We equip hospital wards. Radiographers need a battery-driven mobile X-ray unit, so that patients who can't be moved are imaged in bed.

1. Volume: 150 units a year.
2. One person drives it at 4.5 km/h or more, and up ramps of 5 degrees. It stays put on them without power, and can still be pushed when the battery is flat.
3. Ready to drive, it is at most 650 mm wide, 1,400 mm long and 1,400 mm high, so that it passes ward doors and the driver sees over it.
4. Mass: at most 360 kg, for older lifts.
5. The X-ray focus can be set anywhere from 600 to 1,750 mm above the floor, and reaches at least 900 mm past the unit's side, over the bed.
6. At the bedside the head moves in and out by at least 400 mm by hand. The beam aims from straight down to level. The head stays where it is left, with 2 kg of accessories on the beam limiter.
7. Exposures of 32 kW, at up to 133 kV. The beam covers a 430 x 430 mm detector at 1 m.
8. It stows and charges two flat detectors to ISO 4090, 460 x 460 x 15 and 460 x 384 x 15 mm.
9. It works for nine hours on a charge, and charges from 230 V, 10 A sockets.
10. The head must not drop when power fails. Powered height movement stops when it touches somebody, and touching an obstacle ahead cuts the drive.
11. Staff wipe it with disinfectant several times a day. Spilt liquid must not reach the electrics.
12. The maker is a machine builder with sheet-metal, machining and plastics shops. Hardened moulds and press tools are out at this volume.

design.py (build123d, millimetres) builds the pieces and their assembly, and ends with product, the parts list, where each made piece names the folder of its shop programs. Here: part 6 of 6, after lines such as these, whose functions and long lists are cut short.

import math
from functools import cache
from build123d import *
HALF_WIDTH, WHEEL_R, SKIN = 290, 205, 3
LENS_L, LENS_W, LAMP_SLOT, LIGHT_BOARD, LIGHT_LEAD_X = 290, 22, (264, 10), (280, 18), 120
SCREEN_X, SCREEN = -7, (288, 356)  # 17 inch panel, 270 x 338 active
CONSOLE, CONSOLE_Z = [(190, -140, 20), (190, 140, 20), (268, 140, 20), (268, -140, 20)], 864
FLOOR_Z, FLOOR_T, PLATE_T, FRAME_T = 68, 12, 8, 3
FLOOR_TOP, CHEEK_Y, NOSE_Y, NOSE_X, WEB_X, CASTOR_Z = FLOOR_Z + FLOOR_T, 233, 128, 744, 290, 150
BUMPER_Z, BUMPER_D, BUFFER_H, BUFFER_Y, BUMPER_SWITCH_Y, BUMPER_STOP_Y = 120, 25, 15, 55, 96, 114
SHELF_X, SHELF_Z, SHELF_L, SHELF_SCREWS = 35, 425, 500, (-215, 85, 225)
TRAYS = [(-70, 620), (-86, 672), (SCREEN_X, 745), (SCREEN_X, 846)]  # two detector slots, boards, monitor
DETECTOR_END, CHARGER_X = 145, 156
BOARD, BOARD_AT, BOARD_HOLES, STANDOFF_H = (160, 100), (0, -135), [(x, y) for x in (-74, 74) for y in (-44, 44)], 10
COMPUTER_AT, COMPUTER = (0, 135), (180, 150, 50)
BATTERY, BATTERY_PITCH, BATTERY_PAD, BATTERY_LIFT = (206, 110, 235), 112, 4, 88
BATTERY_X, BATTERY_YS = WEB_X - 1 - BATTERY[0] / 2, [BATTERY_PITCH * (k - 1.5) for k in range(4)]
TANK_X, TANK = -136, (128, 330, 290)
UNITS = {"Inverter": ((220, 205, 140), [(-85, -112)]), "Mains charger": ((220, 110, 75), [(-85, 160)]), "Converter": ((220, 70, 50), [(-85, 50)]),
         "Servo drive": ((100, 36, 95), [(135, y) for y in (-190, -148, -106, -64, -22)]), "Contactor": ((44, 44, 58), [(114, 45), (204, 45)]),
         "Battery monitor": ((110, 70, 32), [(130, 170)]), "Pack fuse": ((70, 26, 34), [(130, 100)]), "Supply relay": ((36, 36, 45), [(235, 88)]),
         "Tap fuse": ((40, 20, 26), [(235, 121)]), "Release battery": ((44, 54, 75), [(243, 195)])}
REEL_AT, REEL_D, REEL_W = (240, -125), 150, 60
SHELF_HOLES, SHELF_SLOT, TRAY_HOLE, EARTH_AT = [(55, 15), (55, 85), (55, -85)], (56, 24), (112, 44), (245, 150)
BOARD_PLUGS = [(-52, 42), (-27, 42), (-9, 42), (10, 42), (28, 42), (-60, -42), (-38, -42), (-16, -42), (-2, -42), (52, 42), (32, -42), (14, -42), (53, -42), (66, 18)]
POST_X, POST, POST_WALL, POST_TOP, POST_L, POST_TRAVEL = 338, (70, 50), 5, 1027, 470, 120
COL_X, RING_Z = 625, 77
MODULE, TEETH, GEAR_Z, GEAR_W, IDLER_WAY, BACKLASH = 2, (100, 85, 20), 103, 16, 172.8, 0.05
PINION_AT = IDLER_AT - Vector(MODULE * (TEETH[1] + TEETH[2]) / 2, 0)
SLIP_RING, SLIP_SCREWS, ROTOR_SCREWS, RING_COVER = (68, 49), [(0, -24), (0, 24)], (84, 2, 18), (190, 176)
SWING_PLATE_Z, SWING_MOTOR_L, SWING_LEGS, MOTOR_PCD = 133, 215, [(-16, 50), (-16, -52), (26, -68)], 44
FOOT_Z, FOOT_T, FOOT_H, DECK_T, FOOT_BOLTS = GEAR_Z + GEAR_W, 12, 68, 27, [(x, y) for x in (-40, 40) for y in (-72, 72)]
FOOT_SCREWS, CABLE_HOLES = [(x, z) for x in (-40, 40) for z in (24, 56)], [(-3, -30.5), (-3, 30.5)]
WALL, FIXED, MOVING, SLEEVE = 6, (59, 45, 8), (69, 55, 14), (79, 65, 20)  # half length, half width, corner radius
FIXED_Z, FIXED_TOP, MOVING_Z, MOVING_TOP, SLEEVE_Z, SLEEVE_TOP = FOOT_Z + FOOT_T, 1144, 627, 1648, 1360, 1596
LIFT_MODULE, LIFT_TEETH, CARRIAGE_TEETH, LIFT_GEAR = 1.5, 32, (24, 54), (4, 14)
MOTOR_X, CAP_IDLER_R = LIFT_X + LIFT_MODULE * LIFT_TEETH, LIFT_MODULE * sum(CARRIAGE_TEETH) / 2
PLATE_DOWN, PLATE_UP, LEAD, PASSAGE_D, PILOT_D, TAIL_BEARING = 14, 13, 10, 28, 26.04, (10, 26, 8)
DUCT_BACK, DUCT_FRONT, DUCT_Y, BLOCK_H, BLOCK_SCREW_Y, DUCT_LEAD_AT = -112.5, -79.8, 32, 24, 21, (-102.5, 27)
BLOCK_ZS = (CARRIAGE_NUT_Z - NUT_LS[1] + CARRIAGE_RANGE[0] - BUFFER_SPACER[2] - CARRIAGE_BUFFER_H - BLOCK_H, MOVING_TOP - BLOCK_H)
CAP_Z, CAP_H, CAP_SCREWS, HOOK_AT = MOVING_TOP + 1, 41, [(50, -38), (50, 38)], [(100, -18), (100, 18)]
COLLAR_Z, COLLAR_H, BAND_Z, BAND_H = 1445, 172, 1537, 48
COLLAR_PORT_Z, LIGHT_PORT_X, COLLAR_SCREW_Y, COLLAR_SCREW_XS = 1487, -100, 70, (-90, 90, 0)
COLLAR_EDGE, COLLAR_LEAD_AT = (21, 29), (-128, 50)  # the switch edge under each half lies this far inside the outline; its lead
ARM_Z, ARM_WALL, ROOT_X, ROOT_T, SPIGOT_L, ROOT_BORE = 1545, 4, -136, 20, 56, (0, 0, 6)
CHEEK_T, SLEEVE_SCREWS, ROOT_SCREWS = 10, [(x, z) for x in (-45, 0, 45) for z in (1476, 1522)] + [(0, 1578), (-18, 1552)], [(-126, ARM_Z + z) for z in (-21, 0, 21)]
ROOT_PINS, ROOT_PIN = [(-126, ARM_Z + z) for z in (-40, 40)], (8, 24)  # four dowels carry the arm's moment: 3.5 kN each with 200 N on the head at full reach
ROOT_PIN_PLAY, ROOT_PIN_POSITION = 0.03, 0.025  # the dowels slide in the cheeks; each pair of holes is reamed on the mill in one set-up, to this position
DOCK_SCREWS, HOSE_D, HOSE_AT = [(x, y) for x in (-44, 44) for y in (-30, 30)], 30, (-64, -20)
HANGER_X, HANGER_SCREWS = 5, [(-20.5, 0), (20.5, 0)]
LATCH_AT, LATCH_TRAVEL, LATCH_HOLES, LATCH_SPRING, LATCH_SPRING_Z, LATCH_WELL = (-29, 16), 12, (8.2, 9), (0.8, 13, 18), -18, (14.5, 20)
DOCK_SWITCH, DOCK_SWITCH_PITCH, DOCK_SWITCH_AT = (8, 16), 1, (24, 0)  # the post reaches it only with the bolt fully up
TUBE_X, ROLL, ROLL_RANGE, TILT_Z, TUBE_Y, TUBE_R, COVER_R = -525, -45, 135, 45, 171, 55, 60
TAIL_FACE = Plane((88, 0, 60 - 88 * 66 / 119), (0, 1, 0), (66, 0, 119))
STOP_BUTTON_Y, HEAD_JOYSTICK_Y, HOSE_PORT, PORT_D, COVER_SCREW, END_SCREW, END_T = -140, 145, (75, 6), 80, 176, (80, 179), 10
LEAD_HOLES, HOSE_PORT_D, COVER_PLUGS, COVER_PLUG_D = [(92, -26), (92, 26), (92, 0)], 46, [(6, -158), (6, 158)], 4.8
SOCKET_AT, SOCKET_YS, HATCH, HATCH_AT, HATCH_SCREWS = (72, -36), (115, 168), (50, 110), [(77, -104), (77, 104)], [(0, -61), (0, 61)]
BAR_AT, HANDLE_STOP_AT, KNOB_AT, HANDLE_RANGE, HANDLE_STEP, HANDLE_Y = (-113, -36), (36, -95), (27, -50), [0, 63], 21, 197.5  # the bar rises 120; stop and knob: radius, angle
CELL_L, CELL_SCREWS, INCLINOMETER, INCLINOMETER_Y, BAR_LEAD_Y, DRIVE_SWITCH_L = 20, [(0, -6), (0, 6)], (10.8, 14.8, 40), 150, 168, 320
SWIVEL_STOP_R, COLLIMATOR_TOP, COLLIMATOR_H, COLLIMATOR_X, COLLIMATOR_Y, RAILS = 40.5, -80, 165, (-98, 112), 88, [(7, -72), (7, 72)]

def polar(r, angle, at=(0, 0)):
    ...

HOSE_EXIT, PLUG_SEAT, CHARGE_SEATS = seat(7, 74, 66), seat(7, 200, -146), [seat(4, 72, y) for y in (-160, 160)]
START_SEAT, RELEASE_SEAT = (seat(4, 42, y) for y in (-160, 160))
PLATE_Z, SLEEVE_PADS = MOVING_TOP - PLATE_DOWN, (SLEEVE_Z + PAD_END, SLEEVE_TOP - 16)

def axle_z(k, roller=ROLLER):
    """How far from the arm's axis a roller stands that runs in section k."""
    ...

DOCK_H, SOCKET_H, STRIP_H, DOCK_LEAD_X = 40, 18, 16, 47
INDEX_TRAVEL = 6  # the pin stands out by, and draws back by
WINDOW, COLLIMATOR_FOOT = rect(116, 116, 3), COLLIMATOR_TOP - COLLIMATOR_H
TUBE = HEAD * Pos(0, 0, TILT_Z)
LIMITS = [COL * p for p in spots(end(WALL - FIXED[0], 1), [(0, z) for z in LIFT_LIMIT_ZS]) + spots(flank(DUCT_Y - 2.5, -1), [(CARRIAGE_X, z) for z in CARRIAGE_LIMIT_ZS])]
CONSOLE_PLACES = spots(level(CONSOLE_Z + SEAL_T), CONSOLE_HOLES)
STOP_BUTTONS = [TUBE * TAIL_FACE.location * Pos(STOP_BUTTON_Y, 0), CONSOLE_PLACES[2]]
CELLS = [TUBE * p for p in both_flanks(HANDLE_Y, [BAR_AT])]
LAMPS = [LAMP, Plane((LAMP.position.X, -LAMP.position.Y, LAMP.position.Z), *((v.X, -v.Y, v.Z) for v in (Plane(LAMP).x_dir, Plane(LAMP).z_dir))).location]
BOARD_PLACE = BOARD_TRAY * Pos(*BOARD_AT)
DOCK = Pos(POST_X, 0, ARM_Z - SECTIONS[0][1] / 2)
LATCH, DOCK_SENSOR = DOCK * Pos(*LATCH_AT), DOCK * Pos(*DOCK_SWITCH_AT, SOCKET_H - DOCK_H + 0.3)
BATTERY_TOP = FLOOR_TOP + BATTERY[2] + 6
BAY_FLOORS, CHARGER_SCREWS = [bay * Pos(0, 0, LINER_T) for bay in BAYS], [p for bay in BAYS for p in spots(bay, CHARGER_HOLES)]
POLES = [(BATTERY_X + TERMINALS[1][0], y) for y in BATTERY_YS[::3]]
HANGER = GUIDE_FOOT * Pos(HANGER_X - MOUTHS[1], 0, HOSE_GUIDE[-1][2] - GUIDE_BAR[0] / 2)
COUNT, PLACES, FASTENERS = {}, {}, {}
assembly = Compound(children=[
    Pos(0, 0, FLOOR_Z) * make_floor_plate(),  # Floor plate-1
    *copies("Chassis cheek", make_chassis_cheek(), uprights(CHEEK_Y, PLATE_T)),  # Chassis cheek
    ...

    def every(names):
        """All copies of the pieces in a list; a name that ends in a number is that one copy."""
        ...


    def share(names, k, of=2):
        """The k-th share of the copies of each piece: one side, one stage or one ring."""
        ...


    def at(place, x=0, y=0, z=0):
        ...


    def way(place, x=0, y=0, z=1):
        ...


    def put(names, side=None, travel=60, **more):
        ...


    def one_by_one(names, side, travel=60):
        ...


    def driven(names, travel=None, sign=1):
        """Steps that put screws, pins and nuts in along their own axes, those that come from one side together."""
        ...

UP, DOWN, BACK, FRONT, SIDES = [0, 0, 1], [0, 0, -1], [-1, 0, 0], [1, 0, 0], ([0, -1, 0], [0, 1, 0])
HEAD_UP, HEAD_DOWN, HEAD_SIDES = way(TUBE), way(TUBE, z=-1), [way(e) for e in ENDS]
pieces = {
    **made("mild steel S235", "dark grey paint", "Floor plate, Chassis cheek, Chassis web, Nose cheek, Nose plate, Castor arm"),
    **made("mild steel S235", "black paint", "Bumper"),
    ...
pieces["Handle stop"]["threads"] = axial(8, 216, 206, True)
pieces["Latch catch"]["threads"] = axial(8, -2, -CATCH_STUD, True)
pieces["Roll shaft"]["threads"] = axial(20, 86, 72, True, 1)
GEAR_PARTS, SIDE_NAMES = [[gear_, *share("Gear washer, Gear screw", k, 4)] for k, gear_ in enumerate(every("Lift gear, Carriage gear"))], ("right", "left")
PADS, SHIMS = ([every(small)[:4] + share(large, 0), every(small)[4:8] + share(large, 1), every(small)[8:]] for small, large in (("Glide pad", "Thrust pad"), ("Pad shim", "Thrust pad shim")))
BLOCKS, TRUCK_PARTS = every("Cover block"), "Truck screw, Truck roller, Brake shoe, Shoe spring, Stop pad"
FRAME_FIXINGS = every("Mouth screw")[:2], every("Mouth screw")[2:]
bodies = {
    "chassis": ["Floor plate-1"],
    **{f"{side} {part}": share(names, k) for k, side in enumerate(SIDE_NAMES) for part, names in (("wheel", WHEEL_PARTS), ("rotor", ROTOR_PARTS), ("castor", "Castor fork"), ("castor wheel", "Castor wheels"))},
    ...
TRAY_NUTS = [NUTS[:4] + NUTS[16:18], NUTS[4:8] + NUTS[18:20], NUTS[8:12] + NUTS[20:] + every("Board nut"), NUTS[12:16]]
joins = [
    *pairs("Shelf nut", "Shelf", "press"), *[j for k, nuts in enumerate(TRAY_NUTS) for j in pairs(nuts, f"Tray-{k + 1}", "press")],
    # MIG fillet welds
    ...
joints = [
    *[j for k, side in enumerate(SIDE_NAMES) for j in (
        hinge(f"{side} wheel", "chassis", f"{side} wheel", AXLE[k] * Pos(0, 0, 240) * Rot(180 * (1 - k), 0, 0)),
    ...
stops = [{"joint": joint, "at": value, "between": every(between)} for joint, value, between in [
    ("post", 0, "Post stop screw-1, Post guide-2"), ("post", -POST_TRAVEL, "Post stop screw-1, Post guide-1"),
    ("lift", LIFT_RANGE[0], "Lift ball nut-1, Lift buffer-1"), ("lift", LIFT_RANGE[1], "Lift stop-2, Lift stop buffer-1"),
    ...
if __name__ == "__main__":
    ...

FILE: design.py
    couples = [
        *[{"follows": f"{side} rotor", "drive": f"{side} wheel", "ratio": -43, "between": share("Reducer input, Reducer output", k), "unit": True} for k, side in enumerate(SIDE_NAMES)],
        {"follows": "idler", "drive": "swing", "ratio": -TEETH[0] / TEETH[1], "between": ["Idler gear-1", "Turntable-1"]},
        {"follows": "pinion", "drive": "idler", "ratio": -TEETH[1] / TEETH[2], "between": ["Pinion-1", "Idler gear-1"]},
        *[{"follows": f"{name.lower()} screw", "drive": name.lower(), "ratio": -360 / LEAD, "between": [f"{name} ball screw-1", f"{name} ball nut-1"], "unit": True} for name in ("Lift", "Carriage")],
        {"follows": "lift rotor", "drive": "lift screw", "ratio": -1, "between": ["Lift gear-2", "Lift gear-1"]},
        {"follows": "cap idler", "drive": "carriage screw", "ratio": -CARRIAGE_TEETH[0] / CARRIAGE_TEETH[1], "between": ["Cap idler-1", "Carriage gear-1"]},
        {"follows": "carriage rotor", "drive": "cap idler", "ratio": -CARRIAGE_TEETH[1] / CARRIAGE_TEETH[0], "between": ["Carriage gear-2", "Cap idler-1"]},
    ]
    followers = [{"joint": "stop ring", "between": ["Swing buffer-1", "Swing striker-1"], "pushed": True},
                 *[{"joint": f"{side} detent", "between": [f"Plunger ball-{k + 1}", "Swivel flange-1"], "toward": -1} for k, side in enumerate(SIDE_NAMES[::-1])]]
    springs = [{"copy": "Latch spring-1", "from": ["latch", at(LATCH, z=LATCH_SPRING_Z)], "to": ["carriage", at(LATCH)]}]

    def wheel_drive(k):
        out, back = SIDES[k], SIDES[1 - k]
        return [{"group": f"gear motor {k}", "steps": [put(share("Reducer, Reducer input, Reducer output, Wheel motor, Wheel motor rotor, Wheel brake, Wheel brake disc, Wheel encoder", k))]},
                {"group": f"drive {k}", "steps": [put(share("Hub housing", k)), put(share("Hub bearing outer, Hub bearing inner", k), back), put(share("Hub shaft", k), out, 110),
                                                  put(share("Hub circlip", k), back), put(share("Hub key", k), path=[[4, 0, 0], [0, 40 * back[1], 0]]), put(f"@gear motor {k}", back), put(share("Reducer screw", k), back, 200)]},
                put(f"@drive {k}", path=[[0, 54 * back[1], 0], [0, 0, 300]]), put(share("Hub screw", k), out)]

    def castor(k):
        return [{"group": f"castor {k}", "steps": [put(share("Castor stem, Castor fork, Castor wheels", k))]}, put(f"@castor {k}", DOWN), put(share("Castor nut", k), UP)]

    def shell(k):
        name, out = ("Right", "Left")[k], SIDES[k]
        return [{"group": f"wheel {k}", "steps": [put(share("Wheel", k)), put(share("Tyre", k), out)]}, put(f"@wheel {k}", out), put(share("Wheel screw", k), out), put(share("Wheel cap", k), out),
                {"group": f"fender {k}", "steps": [put(f"{name} fender"), put(share("Fender insert", k), DOWN, 160), put(share("Fender pillar", k), DOWN, 160)]}, put(f"@fender {k}", UP, 120), put(share("Fender screw", k), DOWN, 40),
                {"group": f"shell {k}", "steps": [put(f"{name} shell"), put(share("Shell pin, Lower shell pin", k) + [BLOCKS[k - 2]], SIDES[1 - k], 120), put(share("Light board", k), way(LAMPS[k], z=-1), 120),
                                                  put(share("Side lens", k), way(LAMPS[k])), put(f"{name} shell seal", SIDES[1 - k])]},
                put(f"@shell {k}", out, 150), put(share("Shell screw", k), DOWN, 40)]

    def thrust_bearing(k):
        return [put(share("Thrust bearing outer, Thrust bearing inner", k), UP), put(share("Bearing cap", k), UP), put(share("Bearing cap screw", k), UP)]

    def truck_steps(k, name, axle, *more):
        return [{"group": f"truck {k}", "steps": [put(f"{name} truck"), put(axle, SIDES[0], 110), *driven(share("Truck roller", k)), *one_by_one(share("Shoe spring, Brake shoe", k), DOWN), *more]},
                put(f"@truck {k}", FRONT), *driven(share("Truck screw", k)), *driven(share("Stop pad", k), 20)]

    def slide_in(k, name):
        """A section goes in through the mouth of section k; its stops and the frame follow."""
        return [put(("@middle arm", "@inner arm")[k], BACK, 600), *driven(share("Arm stop screw", k)), put(f"{name} mouth", BACK, 400), put(FRAME_FIXINGS[k], BACK)]

    def tube_end(k):
        name, out = ("Right", "Left")[k], HEAD_SIDES[k]
        return [put(share("Cover end", k), out), put(share("Trunnion", k), out), put(share("Trunnion screw", k), out), put(("Tilt stop", "Tilt washer pin")[k], out),
                *one_by_one(share("Tilt spring, Tilt friction washer", k), out),
                {"group": f"cheek {k}", "steps": [put(f"{name} cheek"), put(share("Tilt bearing outer, Tilt bearing inner", k), out)]}, put(f"@cheek {k}", out),
                *one_by_one(share("Tilt shim, Disc pin, Handle arm", k), out), put(f"{name} disc", out),
                *one_by_one(share("Disc screw, Disc plug, Handle stop", k), out, 80), put(("Lock knob", "@index plunger")[k], out, 80)]

    # The gears' screws are drawn tight last, against the motor's brake. The pack's isolator stays off until the covers go on.
    # The arm cheeks' screws stay slack until the root's four dowels are in.
    # The high-voltage cables go in with their plugs on: the hose is a zipped sleeve, its gland and bush are split, and dock block and hanger open.
    order = [
        put("Floor plate"), *one_by_one("Chassis web, Nose cheek, Nose plate, Chassis cheek, Castor arm", UP, 100), *castor(0), *castor(1),
        put("Bumper buffer, Bumper switch, Bumper stop washer", FRONT), put("Bumper stop", FRONT), {"group": "bumper", "steps": [put("Bumper"), *driven("Bumper plug")]}, put("@bumper", FRONT), put("Bumper screw", FRONT),
        *wheel_drive(0), *wheel_drive(1),
        put("Slewing ring outer, Slewing ring inner", UP, 120), put("Ring screw", UP),
        {"group": "stop ring", "steps": [put("Stop ring"), *one_by_one("Stop lug, Swing buffer", UP)]}, put("@stop ring", UP, 100), put("Swing stop screw", UP),
        {"group": "turntable", "steps": [put("Turntable"), put("Swing striker", DOWN), put("Swing pin", DOWN), put("Striker screw", UP)]}, put("@turntable", UP, 100), put("Turntable screw", UP),
        put("Ring cover", DOWN, 30), put(every("Ring cover screw")[:4], DOWN, 30), put("Slip ring, Slip ring rotor", UP, 100), put("Rotor screw", UP), put(every("Ring cover screw")[4:], DOWN, 30), put("Idler stud", UP, 100),
        {"group": "idler", "steps": [put("Idler gear"), put("Idler bearing outer, Idler bearing inner", DOWN), put("Idler circlip", DOWN)]}, put("@idler", UP, 100), *one_by_one("Idler washer, Idler screw", UP),
        {"group": "swing drive", "steps": [put("Swing motor, Swing motor shaft"), put("Swing plate", DOWN), put("Swing motor screw", DOWN), put("Pinion", DOWN), *driven("Pinion screw")]},
        put("Swing spacer", UP, 100), put("@swing drive", UP, 120), put("Swing plate screw", UP, 80),
        put("Guard spacer", UP, 100), put("Gear guard", UP), put("Guard screw", UP), put("Deck plate", UP), put("Deck screw", UP),
        put("High-voltage tank", UP, 320), put("Tank screw", UP), *[put(share("Side frame", k), SIDES[k]) for k in (0, 1)], *driven("Frame screw"), *driven("Grommet"),
        *[put(f"Battery module-{k}", path=[[0, s * BATTERY_PITCH, 0]] * abs(s) + [[0, 0, BATTERY_LIFT], [280, 0, 0]]) for k, s in ((2, -1), (3, 1), (1, 0), (4, 0))],
        put("Busbar, Cable lug, Pack isolator", UP), put("Busbar screw", UP), put("Busbar cover, Lug cover", UP),
        {"group": "battery bar", "steps": [put("Cross bar-4"), put("Battery pad", DOWN)]}, put("@battery bar", UP),
        {"group": "shelf", "steps": [put("Shelf"), *driven("Shelf nut", 12), put("Slot grommet", UP), put(", ".join([*UNITS, "Cable reel", "Earth lug"]), UP), put("Unit screw, Earth screw", UP)]}, put("@shelf", UP, 520),
        *[s for k in (0, 1) for s in ({"group": f"slot {k}", "steps": [put(f"Tray-{k + 1}"), *driven(TRAY_NUTS[k], 12)]}, put(f"@slot {k}", UP, 320),
                                         put(share("Bay liner", k), BACK, 400), *one_by_one(share("Detector charger, Charger screw", k), UP))],
        {"group": "boards", "steps": [put("Tray-3"), *driven(TRAY_NUTS[2], 12), put("Computer, Board spacer", UP), put("Control board", UP), put("Computer screw, Board screw", UP)]}, put("@boards", UP, 200),
        {"group": "monitor", "steps": [put("Monitor, Monitor glass"), put("Tray-4", DOWN), *driven(TRAY_NUTS[3], 12), put("Tray grommet, Monitor gasket", UP), put("Tray rib", DOWN), put("Monitor screw", DOWN)]},
        put("@monitor", UP, 100), *driven("Tray screw"),
        put(every("Cross bar")[:3], FRONT, 260), *driven("Bar screw"),
        put("Post guide", FRONT, 200), put("Guide screw", FRONT),
        {"group": "post", "steps": [put("Gas spring, Gas spring rod"), put("Post cap", UP), put("Post", DOWN, 620)]}, put("@post", UP, 500), put("Post stop screw", FRONT),
        *[put([c], way(PLACES[c])) for c in BLOCKS[:-2]], *driven("Block screw"),
        put("Rear cover", BACK, 150), put("Rear grille", BACK),
        {"group": "dock", "steps": [put("Dock cover"), put("Seam seal-1", FRONT), *driven("Button frame, Start button, Release button, Charge light"), *driven("Start button nut, Charge light nut", 25, -1)]}, put("@dock", [-1, 0, 0.2], 180),
        {"group": "front", "steps": [put("Front cover"), put("Seam seal-2", UP), *driven("Plug holder"), *driven("Plug holder nut", 20, -1), *driven("Mains plug")]}, put("@front", [1, 0, 0.3], 200),
        *[{"group": f"stop button {k}", "steps": [put(share("Stop button, Stop button head", k))]} for k in (0, 1)],
        {"group": "top", "steps": [put("Top cover"), put("Post seal", DOWN), put("Console seal", UP), *driven("Joystick-1, Switch holster, Cord grip, Hose gland"), put("@stop button 1", UP), *driven("Console nut, Hose gland nut", 35, -1)]},
        put("@top", UP, 300), put("Exposure switch", UP),
        *driven("Cover screw", 20), *shell(0), *shell(1),
        {"group": "lift motor 0", "steps": [put(share("Lift motor, Lift motor shaft", 0))]}, {"group": "lift motor 1", "steps": [put(share("Lift motor, Lift motor shaft", 1))]},
        {"group": "lift screw", "steps": [put("Lift ball screw, Lift ball nut"), put("Steady bearing", UP), put("Steady circlip", UP), put("Push tube", UP, 400), put("Lift nut screw", DOWN, 30)]},
        {"group": "carriage screw", "steps": [put("Carriage ball screw, Carriage ball nut"), put("Nut bracket", UP, 200), put("Carriage nut screw", DOWN, 25),
                                              *one_by_one(share("Buffer spacer, Carriage buffer", 0), UP, 200), *one_by_one(share("Buffer spacer, Carriage buffer", 1), DOWN, 700),
                                              put("Tail bearing outer, Tail bearing inner", DOWN), put("Duct block-1", DOWN), put("Duct block-2", UP, 80)]},
        {"group": "fixed", "steps": [put("Fixed section"), *driven(SHIMS[0], 20, -1), *driven(PADS[0], 20, -1), put("Lift stop-1", BACK), put(share("Lift stop pin", 0), BACK), put("Lift stop buffer", BACK),
                                     put("Limit switch-1", DOWN, 150), put("Limit switch-2", UP, 60)]},
        {"group": "sleeve", "steps": [put("Sleeve"), *driven(SHIMS[2], 15, -1), *driven(PADS[2], 15, -1)]},
        {"group": "profiles", "steps": [put("Moving section"), put("Lift stop-2", DOWN, 120), put(share("Lift stop pin", 1), BACK), *driven(SHIMS[1], 15, -1), *driven(PADS[1], 15, -1), put("Slot strip", BACK), put("Toe edge", DOWN),
                                        put("@fixed", UP, 1550), put("@sleeve", UP, 320)]},
        {"group": "top plate", "steps": [put("Top plate"), *thrust_bearing(1), put("@lift motor 1", DOWN), put(share("Lift motor screw", 1), UP), *one_by_one(GEAR_PARTS[3], UP)]},
        {"group": "cap idler", "steps": [put("Cap idler"), put("Cap idler bearing outer, Cap idler bearing inner", DOWN)]},
        {"group": "duct", "steps": [put("Duct"), put("Carriage switch", FRONT)]}, {"group": "cap", "steps": [put("Column cap"), put("Cap edge", DOWN)]},
        {"group": "column", "steps": [
            put("Foot"), *thrust_bearing(0), put("Lift buffer", UP), put("@lift motor 0", UP), put(share("Lift motor screw", 0), DOWN), put("@lift screw", UP),
            put("Bearing spacer", DOWN), *one_by_one(GEAR_PARTS[0] + GEAR_PARTS[1], DOWN), put("@profiles", UP, 1550), *driven("Foot screw"),
            put("@carriage screw", BACK, 80), put("@top plate", UP, 260), put("Push tube screw", UP), put("Top plate screw", FRONT), put("Lower block screw, Upper block screw, Bracket screw", BACK),
            *one_by_one(GEAR_PARTS[2], UP), put("Cap idler spacer", UP), put("@cap idler", UP), *one_by_one("Cap idler shim, Cap idler screw", UP),
            put("@duct", BACK), *driven("Duct screw"), put("@cap", UP), put("Cap screw, Apron hook", UP)]},
        put("@column", UP, 150), put("Foot bolt", path=[[0, 0, 70], [300, 0, 0]]),
        {"group": "roll", "steps": [put("Roll block"), put("Roll bearing outer, Roll bearing inner", BACK), put("Rear roll bearing outer, Rear roll bearing inner", FRONT),
                                    put("Roll friction washer", BACK), put("Roll shaft", BACK, 110), put("Roll pin", BACK), *one_by_one("Roll shim, Roll spring, Roll washer, Roll nut", FRONT)]},
        {"group": "front rollers", "steps": [put("Roller sleeve"), *driven("Front roller")]},
        {"group": "inner arm", "steps": [put("Inner arm"), put("@front rollers", path=[[0, 0, axle_z(1)], [140, 0, 0]]), put("Front axle", SIDES[0], 70), *truck_steps(1, "Inner", "Short axle", put("Latch catch", FRONT))]},
        *[{"group": f"side roller {k}", "steps": [put(share("Roller hub", k)), put(share("Side roller", k), SIDES[k])]} for k in (0, 1)],
        {"group": "middle arm", "steps": [put("Middle arm"), *[put(f"@side roller {k}", SIDES[k]) for k in (0, 1)], *driven("Roller screw"), *truck_steps(0, "Middle", "Long axle", put("Arm buffer-2", BACK))]},
        {"group": "hose guide", "steps": [put("Hose guide"), put("Hose hanger", DOWN), put("Hanger screw", UP)]},
        {"group": "arm root", "steps": [put("Arm root"), put("Arm buffer-1", BACK)]},
        {"group": "dock block", "steps": [put("Dock block"), *one_by_one("Dock switch, Latch bolt, Latch spring", UP)]},
        {"group": "arm", "steps": [put("Outer arm"), put("@arm root", FRONT, 80), *driven("Spigot screw"), put("@dock block", DOWN), put("Dock screw", DOWN), *slide_in(0, "Outer"), *slide_in(1, "Middle"),
                                   put("@hose guide", UP), put("Hose guide screw", UP), put("@roll", BACK, 110), *driven("Roll block screw")]},
        *[put(share("Arm cheek", k), SIDES[k]) for k in (0, 1)], *driven("Cheek screw"), put("@arm", BACK), *driven("Root pin"), *driven("Root screw"),
        *[s for k, name in enumerate(("Right", "Left")) for s in ({"group": f"collar {k}", "steps": [put(f"{name} collar"), *one_by_one(share("Collar light, Collar lens", k), SIDES[k], 130), put(share("Collar edge", k), DOWN)]},
                                                                     put(f"@collar {k}", SIDES[k], 130), *driven(share("Collar screw", k), 25))],
        put("Yoke", BACK), put("Yoke screw", BACK),
        {"group": "tube cover", "steps": [put("Tube cover"), put("Lead bush, Cover plug", HEAD_DOWN), put("Hose bush", way(TUBE * TAIL_FACE.location)), put("@stop button 0", way(TUBE * TAIL_FACE.location)), *driven("Joystick-2"),
                                          *[put([c], path=[[27 * v for v in way(PLACES[c], z=-1)], [90 * v for v in out]]) for c, out in zip(every("Head panel nut"), HEAD_SIDES)]]},
        {"group": "handle", "steps": [put("Handle bar"), put("Inclination sensor", HEAD_SIDES[1], 90), put("Drive switch", HEAD_DOWN), *driven("Load cell"), *driven("Cell screw")]},
        {"group": "collimator", "steps": [put("Collimator, Collimator mount, Collimator shutters, Collimator window, Collimator knob"), put("Grip bracket", HEAD_UP), put("Grip bracket screw", HEAD_UP),
                                          put("Grip, Touch strip", HEAD_DOWN), put("Grip screw", HEAD_UP)]},
        *[{"group": f"plunger {k}", "steps": [put(share("Plunger, Plunger ball", k))]} for k in (0, 1)], {"group": "index plunger", "steps": [put("Index plunger, Index knob")]},
        {"group": "swivel", "steps": [put("Swivel flange"), put("Swivel ring", HEAD_UP)]},
        {"group": "head", "steps": [put("X-ray tube"), put("@tube cover", HEAD_SIDES[0], 380), *[s for k in (0, 1) for s in tube_end(k)], put("Tube cover screw", HEAD_DOWN),
                                    put("@handle", BACK, 150), *driven("Handle screw"), put("Plug hatch", HEAD_DOWN), put("Hatch screw", HEAD_DOWN), put("@swivel", HEAD_DOWN), put("Port screw", HEAD_DOWN), put("Beam cone", HEAD_DOWN),
                                    put("@collimator", HEAD_DOWN), *driven("Swivel screw", 120), *[put(f"@plunger {k}", HEAD_SIDES[1 - k], 40) for k in (0, 1)]]},
        put("@head", BACK, 120), *driven("Yoke cheek screw"),
        put("Dock edge", DOWN),  # after the hose, since it covers the dock block's screws
        put("Large detector, Large detector edge", BACK, 500), put("Small detector, Small detector edge", BACK, 500),
    ]

    def cable(d, finish, *runs):
        """A cable through runs of points, each run fast to the body named before it."""
        marks = [(body, Vector(p)) for body, points in zip(runs[::2], runs[1::2]) for p in points]
        ahead = [(b - a).normalized() for (_, a), (_, b) in zip(marks, marks[1:])]
        return {"d": d, "finish": finish, "through": [[body, [round(v, 2) for v in p], [round(v, 3) for v in (a + b).normalized()]] for (body, p), a, b in zip(marks, ahead[:1] + ahead, ahead + ahead[-1:])]}

    def coil(points, turns, r=12):
        """Points round a spline, four to a turn."""
        spine = Edge.make_spline([Vector(p) for p in points])
        return [tuple((spine.location_at(k / (4 * turns)) * Pos(*polar(r, 90 * k))).position) for k in range(1, 4 * turns)]

    def terminal(unit, k=0, y=0):
        (length, _, height), places = UNITS[unit]
        return places[k][0] + length / 2 - 12, places[k][1] + y, SHELF_Z + height + 10

    def arch(start, stop, rise):
        """A lead between two terminals that look up."""
        top = max(start[2], stop[2]) + rise
        return [start, *((start[0] + t * (stop[0] - start[0]), start[1] + t * (stop[1] - start[1]), top - sag) for t, sag in ((0.12, 6), (0.3, 0), (0.7, 0), (0.88, 6))), stop]

    def down(start, hole, y):
        """From a terminal on the shelf through one of its slots."""
        x, v, z = SHELF_HOLES[hole][0], SHELF_HOLES[hole][1] + y, max(start[2], 535) + 25
        return [start, (start[0] - 20, start[1], z), (x + 12, v, z - 10), (x, v, 470), (x, v, 432), (x, v, 408)]

    def to_board(start, plug, y=0):
        """From a terminal on the shelf, up in front of the trays, to a plug on the control board."""
        return [start, (start[0] + 8, start[1], start[2] + 35), (200 + y, start[1] / 2 - 60, 640), (196 + y, BOARD_AT[1] + y, 770), *board_plug(plug)]

    def board_plug(k):
        x, y, z = at(BOARD_PLACE, *BOARD_PLUGS[k], STANDOFF_H + 1.6)
        return [(x + 25, y, z + 50), (x, y, z + 25), (x, y, z + 6)]

    def charger_lead(k, y):
        """Over a liner's rim into the top of its charger."""
        return [at(BAY_FLOORS[k], CHARGER_X + x, y, z) for x, z in ((24, 30), (6, 29), (0, 16))]

    def ring_way(y):
        """Under the slewing ring to the slip ring."""
        return [(306, y - 70, 330), (316, y - 88, 170), (340, y - 88, 98), (385 - y, -60, 90), (408 - y, y - 14, 88), *((x, y - 4, FLOOR_Z + 4.5) for x in (450, 480, 560, COL_X + 2 - SLIP_RING[0] / 2))]

    def foot_way(side):
        """From the slip ring's rotor, up through the foot."""
        x, y = COL_X + CABLE_HOLES[1][0], CABLE_HOLES[1][1]
        return [(x, side * v, FOOT_Z + z) for v, z in ((4, 4), (17, 10), (y - 2, 23), (y, 45), (y, FOOT_H), (y, FOOT_H + 30))]

    def light_lead(side):
        """From the collar's port to the light strip on one side."""
        return [(COL_X + x, side * y, z) for x, y, z in ((-130, 0, COLLAR_PORT_Z), (-124, 50, 1470), (-114, 82, 1474), (LIGHT_PORT_X, 88, 1525), (LIGHT_PORT_X, 94, BAND_Z), (LIGHT_PORT_X, 101, BAND_Z))]

    BLACK_LEAD, RED_LEAD, GREY_LEAD, EARTH_LEAD, EARTH = "black rubber", "#b3261e plastic", "#8b8d8f plastic", "#9bbf30 plastic", (*EARTH_AT, SHELF_Z + 2)
    HOSE_Y, HOSE_Z, HANGER_Z = HOSE_AT[0], at(DOCK)[2] + HOSE_AT[1], at(HANGER, z=-33)[2]
    HOSE_END, STOP_PLACE, LUGS = (TUBE * TAIL_FACE.location * Pos(*HOSE_PORT)), STOP_BUTTONS[0], [[(x - 10, y, BATTERY_TOP + 3), (x - 34, y, BATTERY_TOP + 20)] for x, y in POLES]
    COLUMN_COIL = coil([(COL_X + 24, 0, z) for z in (450, 900, 1380)], 16, 21)
    DUCT_LEAD = [(0, (PLATE_Z + DECK_T + 5, PLATE_Z + DECK_T, MOVING_TOP, BLOCK_ZS[1], BLOCK_ZS[1] - 3)), (1.4, (BLOCK_ZS[1] - 15, BLOCK_ZS[1] - 25, 1400, 1000, BLOCK_ZS[0] + 50, BLOCK_ZS[0] + 40)),
                 (0, (BLOCK_ZS[0] + BLOCK_H + 3, BLOCK_ZS[0] + BLOCK_H, BLOCK_ZS[0], MOVING_Z))]
    TO_DECK = [(COL_X + MOTOR_X - 14, 12, PLATE_Z - 200), (COL_X - 6, 27, PLATE_Z - 170), *((COL_X - 6.5, 31, PLATE_Z + z) for z in (-100, 0, DECK_T)), (COL_X - 14, 38, PLATE_Z + DECK_T + 5)]
    CORD_COIL = coil([(x, y, CONSOLE_Z + 13) for x, y in ((218, -72), (218, -20), (218, 30), (234, 46), (250, 30), (250, -42))], 56, 10)

    def down_duct(aside, lowest):
        """Over the top plate and down the duct's wall."""
        over = [(COL_X + x, y, PLATE_Z + DECK_T + z) for x, y, z in ((-30, 38, 5), (-84, 36, 6), (-99, 34, 8))]
        return over + [(COL_X + DUCT_LEAD_AT[0] + aside, DUCT_LEAD_AT[1] + out, z) for out, zs in DUCT_LEAD for z in zs if z >= lowest]

    def to_cap_edge(aside):
        return [(COL_X + x + aside, y, z) for x, y, z in ((-8, 54, PLATE_Z + DECK_T + 3), (-4, 57, CAP_Z + 6), (0, 58, CAP_Z))]

    # Pack, 192 V 15 Ah: four 48 V modules in series, every second one turned round, with an isolator and a 125 A fuse in the middle -> 125 A fuse -> a contactor in each pole
    # -> inverter (32 kW for 20 ms) -> tank -> two high-voltage cables in the hose -> tube. A five-core lead joins the inverter's anode starter to the tube's stator and thermal switch, which blocks exposure.
    # Charger and converter hang on a 25 A fuse and the supply relay. The battery monitor sleeps on the pack; the start button or the charger wakes it, and it closes the relay, or opens it to switch off.
    # 48 V 25 A from the converter, which returns braking energy to the pack: five servo drives of 15 A (30 A peak), each with one cable for motor, brake, encoder, earth and limit switches;
    # wheels 8 A each, lift and carriage 6 A each through the slip ring, swing 1.5 A. One lead with CAN and both stop channels runs from drive to drive.
    # The wheels follow the level part of the force on the handle's two load cells while the drive switch is held; the bar's angle is read while the cart stands, and the cells and its sensor answer over CAN.
    # A joystick counts only with its enabling contact. Until the dock switch reports the arm latched on its post, the cart creeps at 0.15 m/s.
    # The collimator's lamp has a plug and a return of its own; the head joystick's return carries only its own 10 mA.
    # 24 V 12 A from the converter: computer and monitor 3 A, detector chargers 4 A, the release battery's trickle, and through its own 3 A fuse the control board with contactor coils, lights and collimator, 1.7 A.
    # 24 V 1.7 A from the release battery, while the release button is held: both wheel brakes lift, so that the cart can be pushed with the pack flat or a stop button pressed.
    # Control board inputs: hand switch, two joysticks, drive switch, dock switch, two bumper switches in series, and in series the collimator's touch strips and the edges under column, cap, collar and dock block,
    # which stop lift and carriage and back them off. CAN runs to the drives, inverter, computer, handle and battery monitor; the hand switch is also wired straight through to the inverter.
    # The stop buttons on head and console lie in series in two channels, on leads of their own; each channel feeds one contactor's coil and one input of the drives' safe torque off.
    # Mains, 110 to 230 V 10 A: plug -> reel -> charger. The earth core ends on its own stud on the shelf, and runs on from there to the tank and through the hose to the tube housing.
    # The collar's lights and the switches of column, collar and dock take spare cores of the motors' cables, so their leads are drawn from those motors' plugs; the dock switch's three cores join them at the near light
    cables = [
        cable(HOSE_D, "#7d7f80 plastic", "chassis", [at(HOSE_EXIT, z=-14), at(HOSE_EXIT, z=20), (430, 40, 845), (478, -20, 812), (525, -80, 765), (595, -98, 715), (687, -100, 695), (776, -104, 729), (818, -108, 822)],
              "carriage", [(785, -115, 955), (702, -120, 1085), (597, -120, 1213), (500, -108, 1351), (445, -76, 1445), *((POST_X + x, HOSE_Y, HOSE_Z) for x in (62, 48, -48, -62)), (194, -68, 1451), (109, -74, 1444)],
              "middle arm", [(41, -78, 1485), (12, -86, 1570), (HANGER_X, -54, HANGER_Z - 3), (HANGER_X, 0, HANGER_Z), (HANGER_X, 54, HANGER_Z - 3), (4, 88, 1566), (-31, 74, 1443), (-109, 66, 1410)],
              "inner arm", [(-195, 66, 1433), (-271, 76, 1487), (-335, 104, 1560)], "tube", [at(HOSE_END, z=52), at(HOSE_END, z=14), at(HOSE_END, z=-6)]),
        cable(4, BLACK_LEAD, "column", [(COL_X + MOTOR_X - 12, 16, PLATE_Z - 198), (COL_X, 29, PLATE_Z - 180), *((COL_X - 3, 31, PLATE_Z + z) for z in (-100, -20, 0, DECK_T)), (COL_X + 20, 30, CAP_Z + 28), (COL_X + 50, 18, CAP_Z + 28), (COL_X + 68, 4, CAP_Z + 26),
                                        (COL_X + 88, 0, CAP_Z + 20), (COL_X + 92, 0, CAP_Z), (COL_X + 100, 20, CAP_Z - 14), (COL_X + 120, 135, 1625), *coil([(COL_X + 110, 150, 1590), (640, 150, 1440), (530, 95, 1300)], 18)],
              "carriage", [*coil([(530, 95, 1300), (453, 30, 1264), (396, 20, 1295), (383, 14, 1376), (406, 10, 1445)], 26), at(DOCK, 72, 10, -26), at(DOCK, 74, 10, -13), at(DOCK, 86, 8, -6), at(DOCK, 130, 0, -8), *light_lead(1)]),
        cable(3, BLACK_LEAD, "carriage", [*light_lead(1)[:0:-1], *light_lead(-1)[1:]]),
        cable(3, BLACK_LEAD, "carriage", [at(DOCK_SENSOR, z=DOCK_SWITCH[1]), at(DOCK_SENSOR, 3, 0, DOCK_SWITCH[1] + 2.5), at(DOCK, 40, 0, -3.5), at(DOCK, 86, -2, -6), at(DOCK, 130, -4, -8), *light_lead(-1)]),
        # the switch edges under dock block and collar, joined to the collar's lead
        cable(1.5, BLACK_LEAD, "carriage", [at(DOCK, x, y, z) for x, y, z in ((DOCK_LEAD_X, 0, -DOCK_H), (DOCK_LEAD_X, 0, -28), (DOCK_LEAD_X, 0, -15), (54, 3, -8), (72, 6, -6), (86, 8, -6))]),
        *[cable(1.5, BLACK_LEAD, "carriage", [(COL_X + x, s * COLLAR_LEAD_AT[1], z) for x, z in ((-124, 1470), (-127, 1460), (COLLAR_LEAD_AT[0], 1450), (COLLAR_LEAD_AT[0], COLLAR_Z))]) for s in (-1, 1)],
        *[cable(6, GREY_LEAD, "tube", [at(HOSE_END, 0, -3, -6), at(TUBE, x - 2, y + 12, -32), at(TUBE, x, y, -50), at(TUBE, x + 3, y, -66), *(at(TUBE, *p) for p in loop)],
                "collimator", [at(TUBE, COLLIMATOR_X[1] + x, y * 0.8, z) for x in (40, 18, -1)]) for (x, y), loop, z in zip(LEAD_HOLES, (
                    [(118, -40, -73), (175, -66, -82), (238, -48, -92), (222, -16, -114)], [(118, 30, -73), (175, 30, -88), (205, 56, -120), (180, 62, -150)]), (-120, -135))],
        cable(4, GREY_LEAD, "handle", [at(CELLS[0], 0, -11, -10), *(at(TUBE, BAR_AT[0] + 12, y, BAR_AT[1] - 13) for y in (-165, 0, 165)), at(CELLS[1], 8, 14, -18), at(CELLS[1], 6, 11, -14)]),
        *[cable(1.5, GREY_LEAD, "handle", [*(at(TUBE, BAR_AT[0] + x, y, BAR_AT[1] - 13.5) for y in (DRIVE_SWITCH_L / 2, 170)), *(at(CELLS[1], x, y, z) for y, z in ((15, -21), (14, -15), (11, -12)))]) for x in (-6, -4)],
        cable(2.5, GREY_LEAD, "handle", [*(at(TUBE, BAR_AT[0], y, BAR_AT[1] + z) for y, z in ((INCLINOMETER_Y, 2), (BAR_LEAD_Y - 6, 1), (BAR_LEAD_Y, -6), (BAR_LEAD_Y, -11), (BAR_LEAD_Y + 5, -17))), at(CELLS[1], 1, 16, -15), at(CELLS[1], 2, 11, -11)]),
        cable(4, GREY_LEAD, "handle", [at(CELLS[1], 10, 11, -8), at(CELLS[1], 14, 14.5, -9), at(TUBE, -88, 184, -54), at(TUBE, -70, 170, -62)],
              "tube", [at(TUBE, 0, 130, -69), at(TUBE, 62, 62, -70), at(TUBE, 78, 16, -73), at(TUBE, 90, 1, -68), at(TUBE, *LEAD_HOLES[2], -56), at(TUBE, 98, 20, -30), at(HOSE_END, -4, -9, -6)]),
        *[cable(11, BLACK_LEAD, "chassis", [(TANK_X + 45, y, FLOOR_TOP + TANK[2] + 15), (-20, y + 20, 382), (150, y + 10, 374), (262, y, 380), (303, y, 425), (296, y, 485), (256, y - 10, 548),
                                            (232, 70 + v, 670), at(HOSE_EXIT, v, 0, -70), at(HOSE_EXIT, v, 0, -10)]) for y, v in ((95, -7), (135, 7))],
        *[cable(11, BLACK_LEAD, "tube", [at(HOSE_END, 7 * s, 0, 0), at(HOSE_END, 8 * s, 0, -14), *(at(TUBE, *p) for p in path), at(TUBE, SOCKET_AT[0], s * SOCKET_YS[0], SOCKET_AT[1])])
          for s, path in ((1, [(73, 94, -25)]), (-1, [(74, 55, -26), (74, 30, -37), (72, -60, -36)]))],
        cable(7, GREY_LEAD, "chassis", [terminal("Inverter", y=40), (36, -62, 604), (140, 10, 602), (212, 52, 670), at(HOSE_EXIT, 0, -9, -70), at(HOSE_EXIT, 0, -9, -10)]),
        cable(7, GREY_LEAD, "tube", [at(HOSE_END, 0, -9, 0), at(HOSE_END, -4, -9, -14), at(TUBE, 90, 45, -11), at(TUBE, 86, 20, -9), at(TUBE, 64, 10, -8)]),
        cable(4, GREY_LEAD, "chassis", [at(HOSE_EXIT, 8, 9, -10), at(HOSE_EXIT, 8, 9, -60), (236, -30, 780), (150, -150, 808), *board_plug(10)]),
        cable(4, BLACK_LEAD, "chassis", [at(CONSOLE_PLACES[1], 0, 13, 34), at(CONSOLE_PLACES[1], -6, 24, 24), *CORD_COIL, *(at(CONSOLE_PLACES[3], 0, y, z) for y, z in ((12, 24), (0, 20), (0, 10), (0, -12), (0, -24))),
                                         (210, -100, 815), *board_plug(6)]),
        cable(5, GREY_LEAD, "tube", [at(HOSE_END, 0, 9, -4), at(TUBE, 80, 30, -12), at(TUBE, 72, -70, -4), at(STOP_PLACE, 16, 3, -32), at(STOP_PLACE, z=-28)]),
        cable(5, GREY_LEAD, "tube", [at(HOSE_END, 0, -9, -4), at(TUBE, 80, 110, -4), at(TUBE * TAIL_FACE.location, HEAD_JOYSTICK_Y, 0, -22)]),
        cable(8, GREY_LEAD, "chassis", [at(HOSE_EXIT, 0, 9, -10), at(HOSE_EXIT, 0, 9, -60), (240, -20, 790), (140, -100, 812), *board_plug(0)]),
        cable(5, GREY_LEAD, "chassis", [at(HOSE_EXIT, -8, 9, -10), at(HOSE_EXIT, -8, 9, -60), (232, -10, 772), (160, -104, 806), *board_plug(13)]),
        cable(9, RED_LEAD, "chassis", [*LUGS[1], (180, 150, 385), (90, 118, 398), *down(terminal("Pack fuse", y=5), 1, 18)[:0:-1], terminal("Pack fuse", y=5)]),
        cable(9, BLACK_LEAD, "chassis", [*LUGS[0], (180, -130, 385), (90, 20, 398), *down(terminal("Contactor", 1, 10), 0, 14)[:0:-1], terminal("Contactor", 1, 10)]),
        cable(9, RED_LEAD, "chassis", arch(terminal("Pack fuse", y=-5), terminal("Contactor", 0, 10), 45)),
        *[cable(9, lead, "chassis", arch(terminal("Contactor", k, -10), terminal("Inverter", y=80 - 25 * k), 25)) for k, lead in enumerate((RED_LEAD, BLACK_LEAD))],
        cable(12, BLACK_LEAD, "chassis", [terminal("Inverter", y=10), (30, -100, 598), *((SHELF_HOLES[2][0], SHELF_HOLES[2][1] - 15, z) for z in (560, 470, 420)), (10, -100, 392), (-70, -100, 379), (TANK_X + 20, -100, FLOOR_TOP + TANK[2] + 8)]),
        cable(5, GREY_LEAD, "chassis", [terminal("Inverter", y=25), (36, -90, 602), *((SHELF_HOLES[2][0] + 5, SHELF_HOLES[2][1] - 5, z) for z in (560, 470, 420)), (14, -86, 388), (-70, -82, 379), (TANK_X + 20, -82, FLOOR_TOP + TANK[2] + 8)]),
        cable(5, RED_LEAD, "chassis", arch(terminal("Pack fuse", y=-5), terminal("Tap fuse", y=3), 25)),
        cable(5, RED_LEAD, "chassis", arch(terminal("Tap fuse", y=-3), terminal("Supply relay", y=8), 25)),
        *[cable(5, lead, "chassis", arch(terminal(unit, y=y + shift), pole, rise)) for unit, y, rise in (("Mains charger", -30, 40), ("Converter", 0, 50))
          for lead, shift, pole in ((RED_LEAD, 5, terminal("Supply relay", y=-8)), (BLACK_LEAD, -5, terminal("Contactor", 1, 10)))],
        *[cable(4, GREY_LEAD, "chassis", arch(terminal("Battery monitor", y=y), stop, 30)) for y, stop in ((-10, terminal("Supply relay")), (10, terminal("Mains charger", y=5)))],
        cable(4, GREY_LEAD, "chassis", arch(terminal("Contactor", 1), terminal("Contactor", 0), 22)),
        *[cable(4, GREY_LEAD, "chassis", arch(terminal("Servo drive", k, -9), terminal("Servo drive", k + 1, -9), 16)) for k in range(4)],
        cable(4, RED_LEAD, "chassis", arch(terminal("Converter", y=12), terminal("Release battery", y=-12), 55)),
        cable(5, GREY_LEAD, "chassis", [terminal("Release battery", y=12), (236, 208, 560), (186, 212, 700), (176, 216, 770), (-120, 220, 790), (-225, 180, 800), at(RELEASE_SEAT, z=-25)]),
        *[cable(4, BLACK_LEAD, "chassis", [*down(terminal("Release battery"), 1, y), (48, 60, 330), *path]) for y, path in ((-10, [(15, 64, 280), (0, 64, WHEEL_R + 43)]), (-2, [(20, -50, 285), (0, -64, WHEEL_R + 43)]))],
        cable(4, GREY_LEAD, "chassis", [*down(terminal("Battery monitor", y=-20), 1, -18), (95, 62, 392), (BATTERY_X - 30, BATTERY_YS[2], BATTERY_TOP - 6)]),
        cable(3, GREY_LEAD, "chassis", [p for k, y in enumerate(BATTERY_YS) for p in [(BATTERY_X - 30, y - BATTERY_PITCH / 2, BATTERY_TOP + 6), (BATTERY_X - 30, y, BATTERY_TOP - 4)][k == 0:]]),
        cable(4, EARTH_LEAD, "chassis", [(REEL_AT[0] + 15, REEL_AT[1] + REEL_D / 2, 500), (268, 30, 515), (270, 110, 495), (256, 146, 460), EARTH]),
        cable(4, EARTH_LEAD, "chassis", [EARTH, (215, 143, 480), (140, 120, 500), (66, 96, 480), (63, 96, 432), (58, 96, 404), (10, 66, 390), (TANK_X + 50, 55, FLOOR_TOP + TANK[2] + 6)]),
        cable(4, EARTH_LEAD, "chassis", [EARTH, (240, 146, 500), (222, 90, 660), at(HOSE_EXIT, 8, -9, -70), at(HOSE_EXIT, 8, -9, -10)]),
        cable(4, EARTH_LEAD, "tube", [at(HOSE_END, 5, -9, -4), at(TUBE, 72, 66, -2), at(TUBE, TUBE_R + 1, 59, -4)]),
        cable(8, BLACK_LEAD, "chassis", [at(PLUG_SEAT, z=-10), at(PLUG_SEAT, z=-50), (345, REEL_AT[1], 565), (305, REEL_AT[1], 535), (REEL_AT[0] + REEL_W / 2, REEL_AT[1], SHELF_Z + REEL_D - 45)]),
        cable(8, BLACK_LEAD, "chassis", [(REEL_AT[0], REEL_AT[1] + REEL_D / 2, 505), (250, 40, 540), (180, 165, 560), (50, 180, 555), terminal("Mains charger", y=25)]),
        *[cable(7, RED_LEAD, "chassis", arch(terminal("Servo drive", k, 9), terminal("Servo drive", k + 1, 9) if k < 4 else terminal("Converter", y=-20), 28)) for k in range(5)],
        *[cable(8, BLACK_LEAD, "chassis", [*down(terminal("Servo drive", k), 2, 4 + 10 * k), *path]) for k, path in
          enumerate(([(30, -100, 320), (0, -110, WHEEL_R + 50)], [(45, 0, 330), (62, 70, 200), (40, 105, 118), (0, 110, WHEEL_R - 50)]))],
        cable(6, BLACK_LEAD, "chassis", [*down(terminal("Servo drive", 2), 0, -16), (150, 8, 400), (305, 20, 396), (PINION_AT.X, PINION_AT.Y, SWING_PLATE_Z + SWING_MOTOR_L + 4)]),
        cable(7, BLACK_LEAD, "chassis", [*down(terminal("Servo drive", 3), 0, -7), (150, -14, 400), (280, -56, 392), *ring_way(-7)]),
        cable(7, BLACK_LEAD, "chassis", [*down(terminal("Servo drive", 4), 0, 2), (150, -4, 400), (282, -46, 392), *ring_way(0.5)]),
        cable(4, GREY_LEAD, "chassis", [*board_plug(12)[::-1], (190, -160, 770), (215, -60, 620), (298, -58, 470), *ring_way(7)]),
        cable(7, BLACK_LEAD, "turret", [*foot_way(-1), (COL_X - 6, -30, 370), (COL_X + 5, -20, 420), (COL_X + MOTOR_X, 0, FOOT_Z + FOOT_H + 203)]),
        cable(7, BLACK_LEAD, "turret", [*foot_way(1), (COL_X - 4, 32, 410), *COLUMN_COIL[:30]], "column", [*COLUMN_COIL[30:], (COL_X + MOTOR_X, 0, PLATE_Z - 203)]),
        cable(3, GREY_LEAD, "turret", [(COL_X + MOTOR_X - 14, -12, FOOT_Z + FOOT_H + 200), (COL_X - 10, -22, 402), (COL_X - 26, -28, 380), (COL_X - 40, -27, 340), (COL_X - 46, -22, 305), (COL_X - 50, -14, 280), at(LIMITS[0], -5, 6, 3)]),

        cable(3, GREY_LEAD, "turret", [at(LIMITS[0], 5, 6, 3), *((COL_X - 50.5, 9, z) for z in (290, 500, 800, 1070)), at(LIMITS[1], 5, -6, 3)]),
        *[cable(0.9, GREY_LEAD, "column", core) for core in (  # the carriage's limit switches, in series
            [*TO_DECK, *down_duct(0.5, BLOCK_ZS[1] - 25), at(LIMITS[3], -7, 16, 1), at(LIMITS[3], -4, 5, 1)],
            [at(LIMITS[3], -4, -5, 1), *(at(LIMITS[k], -7, z, 1) for k, z in ((3, -14), (3, -30), (2, 30), (2, 14))), at(LIMITS[2], -4, 5, 1)],
            [*TO_DECK, *down_duct(0.5, 1000), at(LIMITS[2], -8, 12, 1), at(LIMITS[2], -4, 0, 1)])],
        *[cable(0.9, BLACK_LEAD, "column", core) for core in (  # cap edge and toe edge, in series
            [*TO_DECK, *to_cap_edge(0)], [*to_cap_edge(-6)[::-1], *down_duct(-0.5, MOVING_Z)], [*TO_DECK, *down_duct(0.5, MOVING_Z)])],
        *[cable(1.5, GREY_LEAD, "collimator", [at(TUBE, x + 80, y, COLLIMATOR_FOOT - 5.5), at(TUBE, x + 85, y, COLLIMATOR_FOOT - 4), at(TUBE, x + 87, y, COLLIMATOR_FOOT)]) for x, y in RAILS],
        *[cable(5, GREY_LEAD, "chassis", to_board(start, k + 1, 7 * k)) for k, start in enumerate((terminal("Converter", y=20), terminal("Contactor", 1), terminal("Servo drive", 0, -9)))],
        cable(4, GREY_LEAD, "chassis", arch(terminal("Battery monitor"), terminal("Inverter", y=95), 30)),
        cable(5, RED_LEAD, "chassis", [terminal("Converter", y=27), (40, 90, 550), (150, 105, 590), (192, 125, 680), (188, 150, 780), (120, 160, 826), (COMPUTER_AT[0] + 71, COMPUTER_AT[1] + 30, TRAYS[2][1] + 60)]),
        cable(5, RED_LEAD, "chassis", [terminal("Converter", y=-27), (40, 20, 550), (125, 12, 590), (128, 5, 626), *charger_lead(0, 10)]),
        cable(5, RED_LEAD, "chassis", [*charger_lead(0, -10)[::-1], (126, -10, 666), (116, -10, 694), *charger_lead(1, -10)]),
        cable(4, GREY_LEAD, "chassis", [(NOSE_X - 8, -BUMPER_SWITCH_Y, BUMPER_Z), (728, -92, 106), (733, -60, 92), (733, 60, 92), (728, 92, 106), (NOSE_X - 8, BUMPER_SWITCH_Y, BUMPER_Z)]),
        cable(5, GREY_LEAD, "chassis", [terminal("Inverter", y=-60), (40, -170, 602), (150, -160, 604), (190, -130, 680), (186, -100, 775), *board_plug(9)]),
        cable(5, GREY_LEAD, "chassis", [(COMPUTER_AT[0] + 71, COMPUTER_AT[1] - 40, TRAYS[2][1] + 60), (72, 40, 812), (64, -60, 812), *board_plug(4)]),
        cable(6, BLACK_LEAD, "chassis", [(COMPUTER_AT[0] + 71, COMPUTER_AT[1], TRAYS[2][1] + 60), (78, 115, 822), (94, 60, 826), (106, 5, 838), (100, 0, 856), (SCREEN_X + 84, 0, 858)]),
        *[cable(5, GREY_LEAD, "chassis", [start, *path, *board_plug(k)]) for k, start, path in (
            (5, at(CHARGE_SEATS[0], z=-15), [(-200, -150, 812), (-120, -170, 800)]), (5, at(CHARGE_SEATS[1], z=-15), [(-215, 150, 800), (-200, 60, 770), (-130, -80, 790)]),
            (6, at(CONSOLE_PLACES[0], z=-22), [(195, 40, 812), (120, -80, 805)]), (11, at(STOP_BUTTONS[1], z=-28), [(215, 90, 800), (130, -120, 800)]),
            (7, at(LAMPS[0], LIGHT_LEAD_X, 0, -5), [(205, -240, 672), (195, -200, 690), (190, -170, 790)]), (7, at(LAMPS[1], LIGHT_LEAD_X, 0, -5), [(205, 240, 672), (205, 180, 690), (205, -100, 790)]),
            (8, (NOSE_X - 8, BUMPER_SWITCH_Y, BUMPER_Z), [(715, 104, 108), (680, 110, 92), (600, 110, 90), (440, 110, 90), (390, 110, 92), (335, 105, 130), (306, 95, 300), (298, 80, 470), (235, 10, 590), (205, -90, 740)]))],
        cable(4, GREY_LEAD, "chassis", [terminal("Battery monitor", y=20), (178, 180, 520), (190, 40, 620), (180, -70, 710), (178, -195, 775), (-120, -200, 790), (-215, -165, 805), at(START_SEAT, z=-25)]),
    ]

    def dowelled(face, holes):
        """The tolerances of a piece that seats on a face and is located by the root's dowels."""
        return {"datums": [face, *holes[:2]], "features": [{"at": hole, "size": "H7", "position": ROOT_PIN_POSITION} for hole in holes]}

    tolerances = {"Arm cheek": dowelled([ROOT_X + ROOT_T, ARM_Z, 0], [[x, z, CHEEK_T / 2] for x, z in ROOT_PINS]),
                  "Arm root": dowelled([2, -SLEEVE[1], 0], [[x - ROOT_X, s * (SLEEVE[1] - ROOT_PIN[0]), z - ARM_Z] for s in (-1, 1) for x, z in ROOT_PINS])}

    LIFT_DRIVE = {"rated": 2000, "peak": 3200, "speed": 100, "brake": True}  # 3.7 N m on a lead of 10
    product = {
        "name": "Mobile X-ray unit", "yearly": 150, "pieces": pieces, "bodies": bodies, "joins": joins, "joints": joints, "stops": stops, "couples": couples, "followers": followers,
        "springs": springs, "order": order, "cables": cables, "tolerances": tolerances,
        "drives": [
            *[{"joint": f"{side} wheel", "by": share("Wheel motor, Wheel motor rotor", k), "rated": 40, "peak": 100, "speed": 390, "brake": True} for k, side in enumerate(SIDE_NAMES)],
            {"joint": "swing", "by": every("Swing motor, Swing motor shaft"), "rated": 45, "peak": 90, "speed": 36, "brake": True},
            *[{"joint": name, "by": share("Lift motor, Lift motor shaft", k), **LIFT_DRIVE} for k, name in enumerate(("lift", "carriage"))]],
        "tools": [{"on": "Collimator-1", "at": at(TUBE, z=COLLIMATOR_FOOT), "payload_kg": 2}],  # filters and a dose meter
        "rolls": {"along": FRONT, "wheels": [[f"{side} {joint}", f"{piece}-{k + 1}"] for joint, piece in (("wheel", "Tyre"), ("castor wheel", "Castor wheels")) for k, side in enumerate(SIDE_NAMES)]},
        "show": [
            {"move": {"right castor": 90, "left castor": 90, "roll": 400}, "seconds": 1},
            {"move": {"lift": 250, "tube roll": -ROLL}, "seconds": 1},
            {"move": {"swing": 100, "reach": 110, "extension": 70}, "seconds": 1.5},
            {"move": {"lift": -150, "carriage": -200, "collimator": 45}, "seconds": 1.2},
            {"light": True, "seconds": 0.4},
            {"move": {"tilt lock": INDEX_TRAVEL}, "seconds": 0.2},
            {"move": {"tilt": 90, "collimator": 0, "carriage": -320}, "seconds": 1},
            {"move": {"tilt lock": 0}, "seconds": 0.2}],
        "spec": {"grams": 324000, "volts": 230, "run_hours": 9},
    }
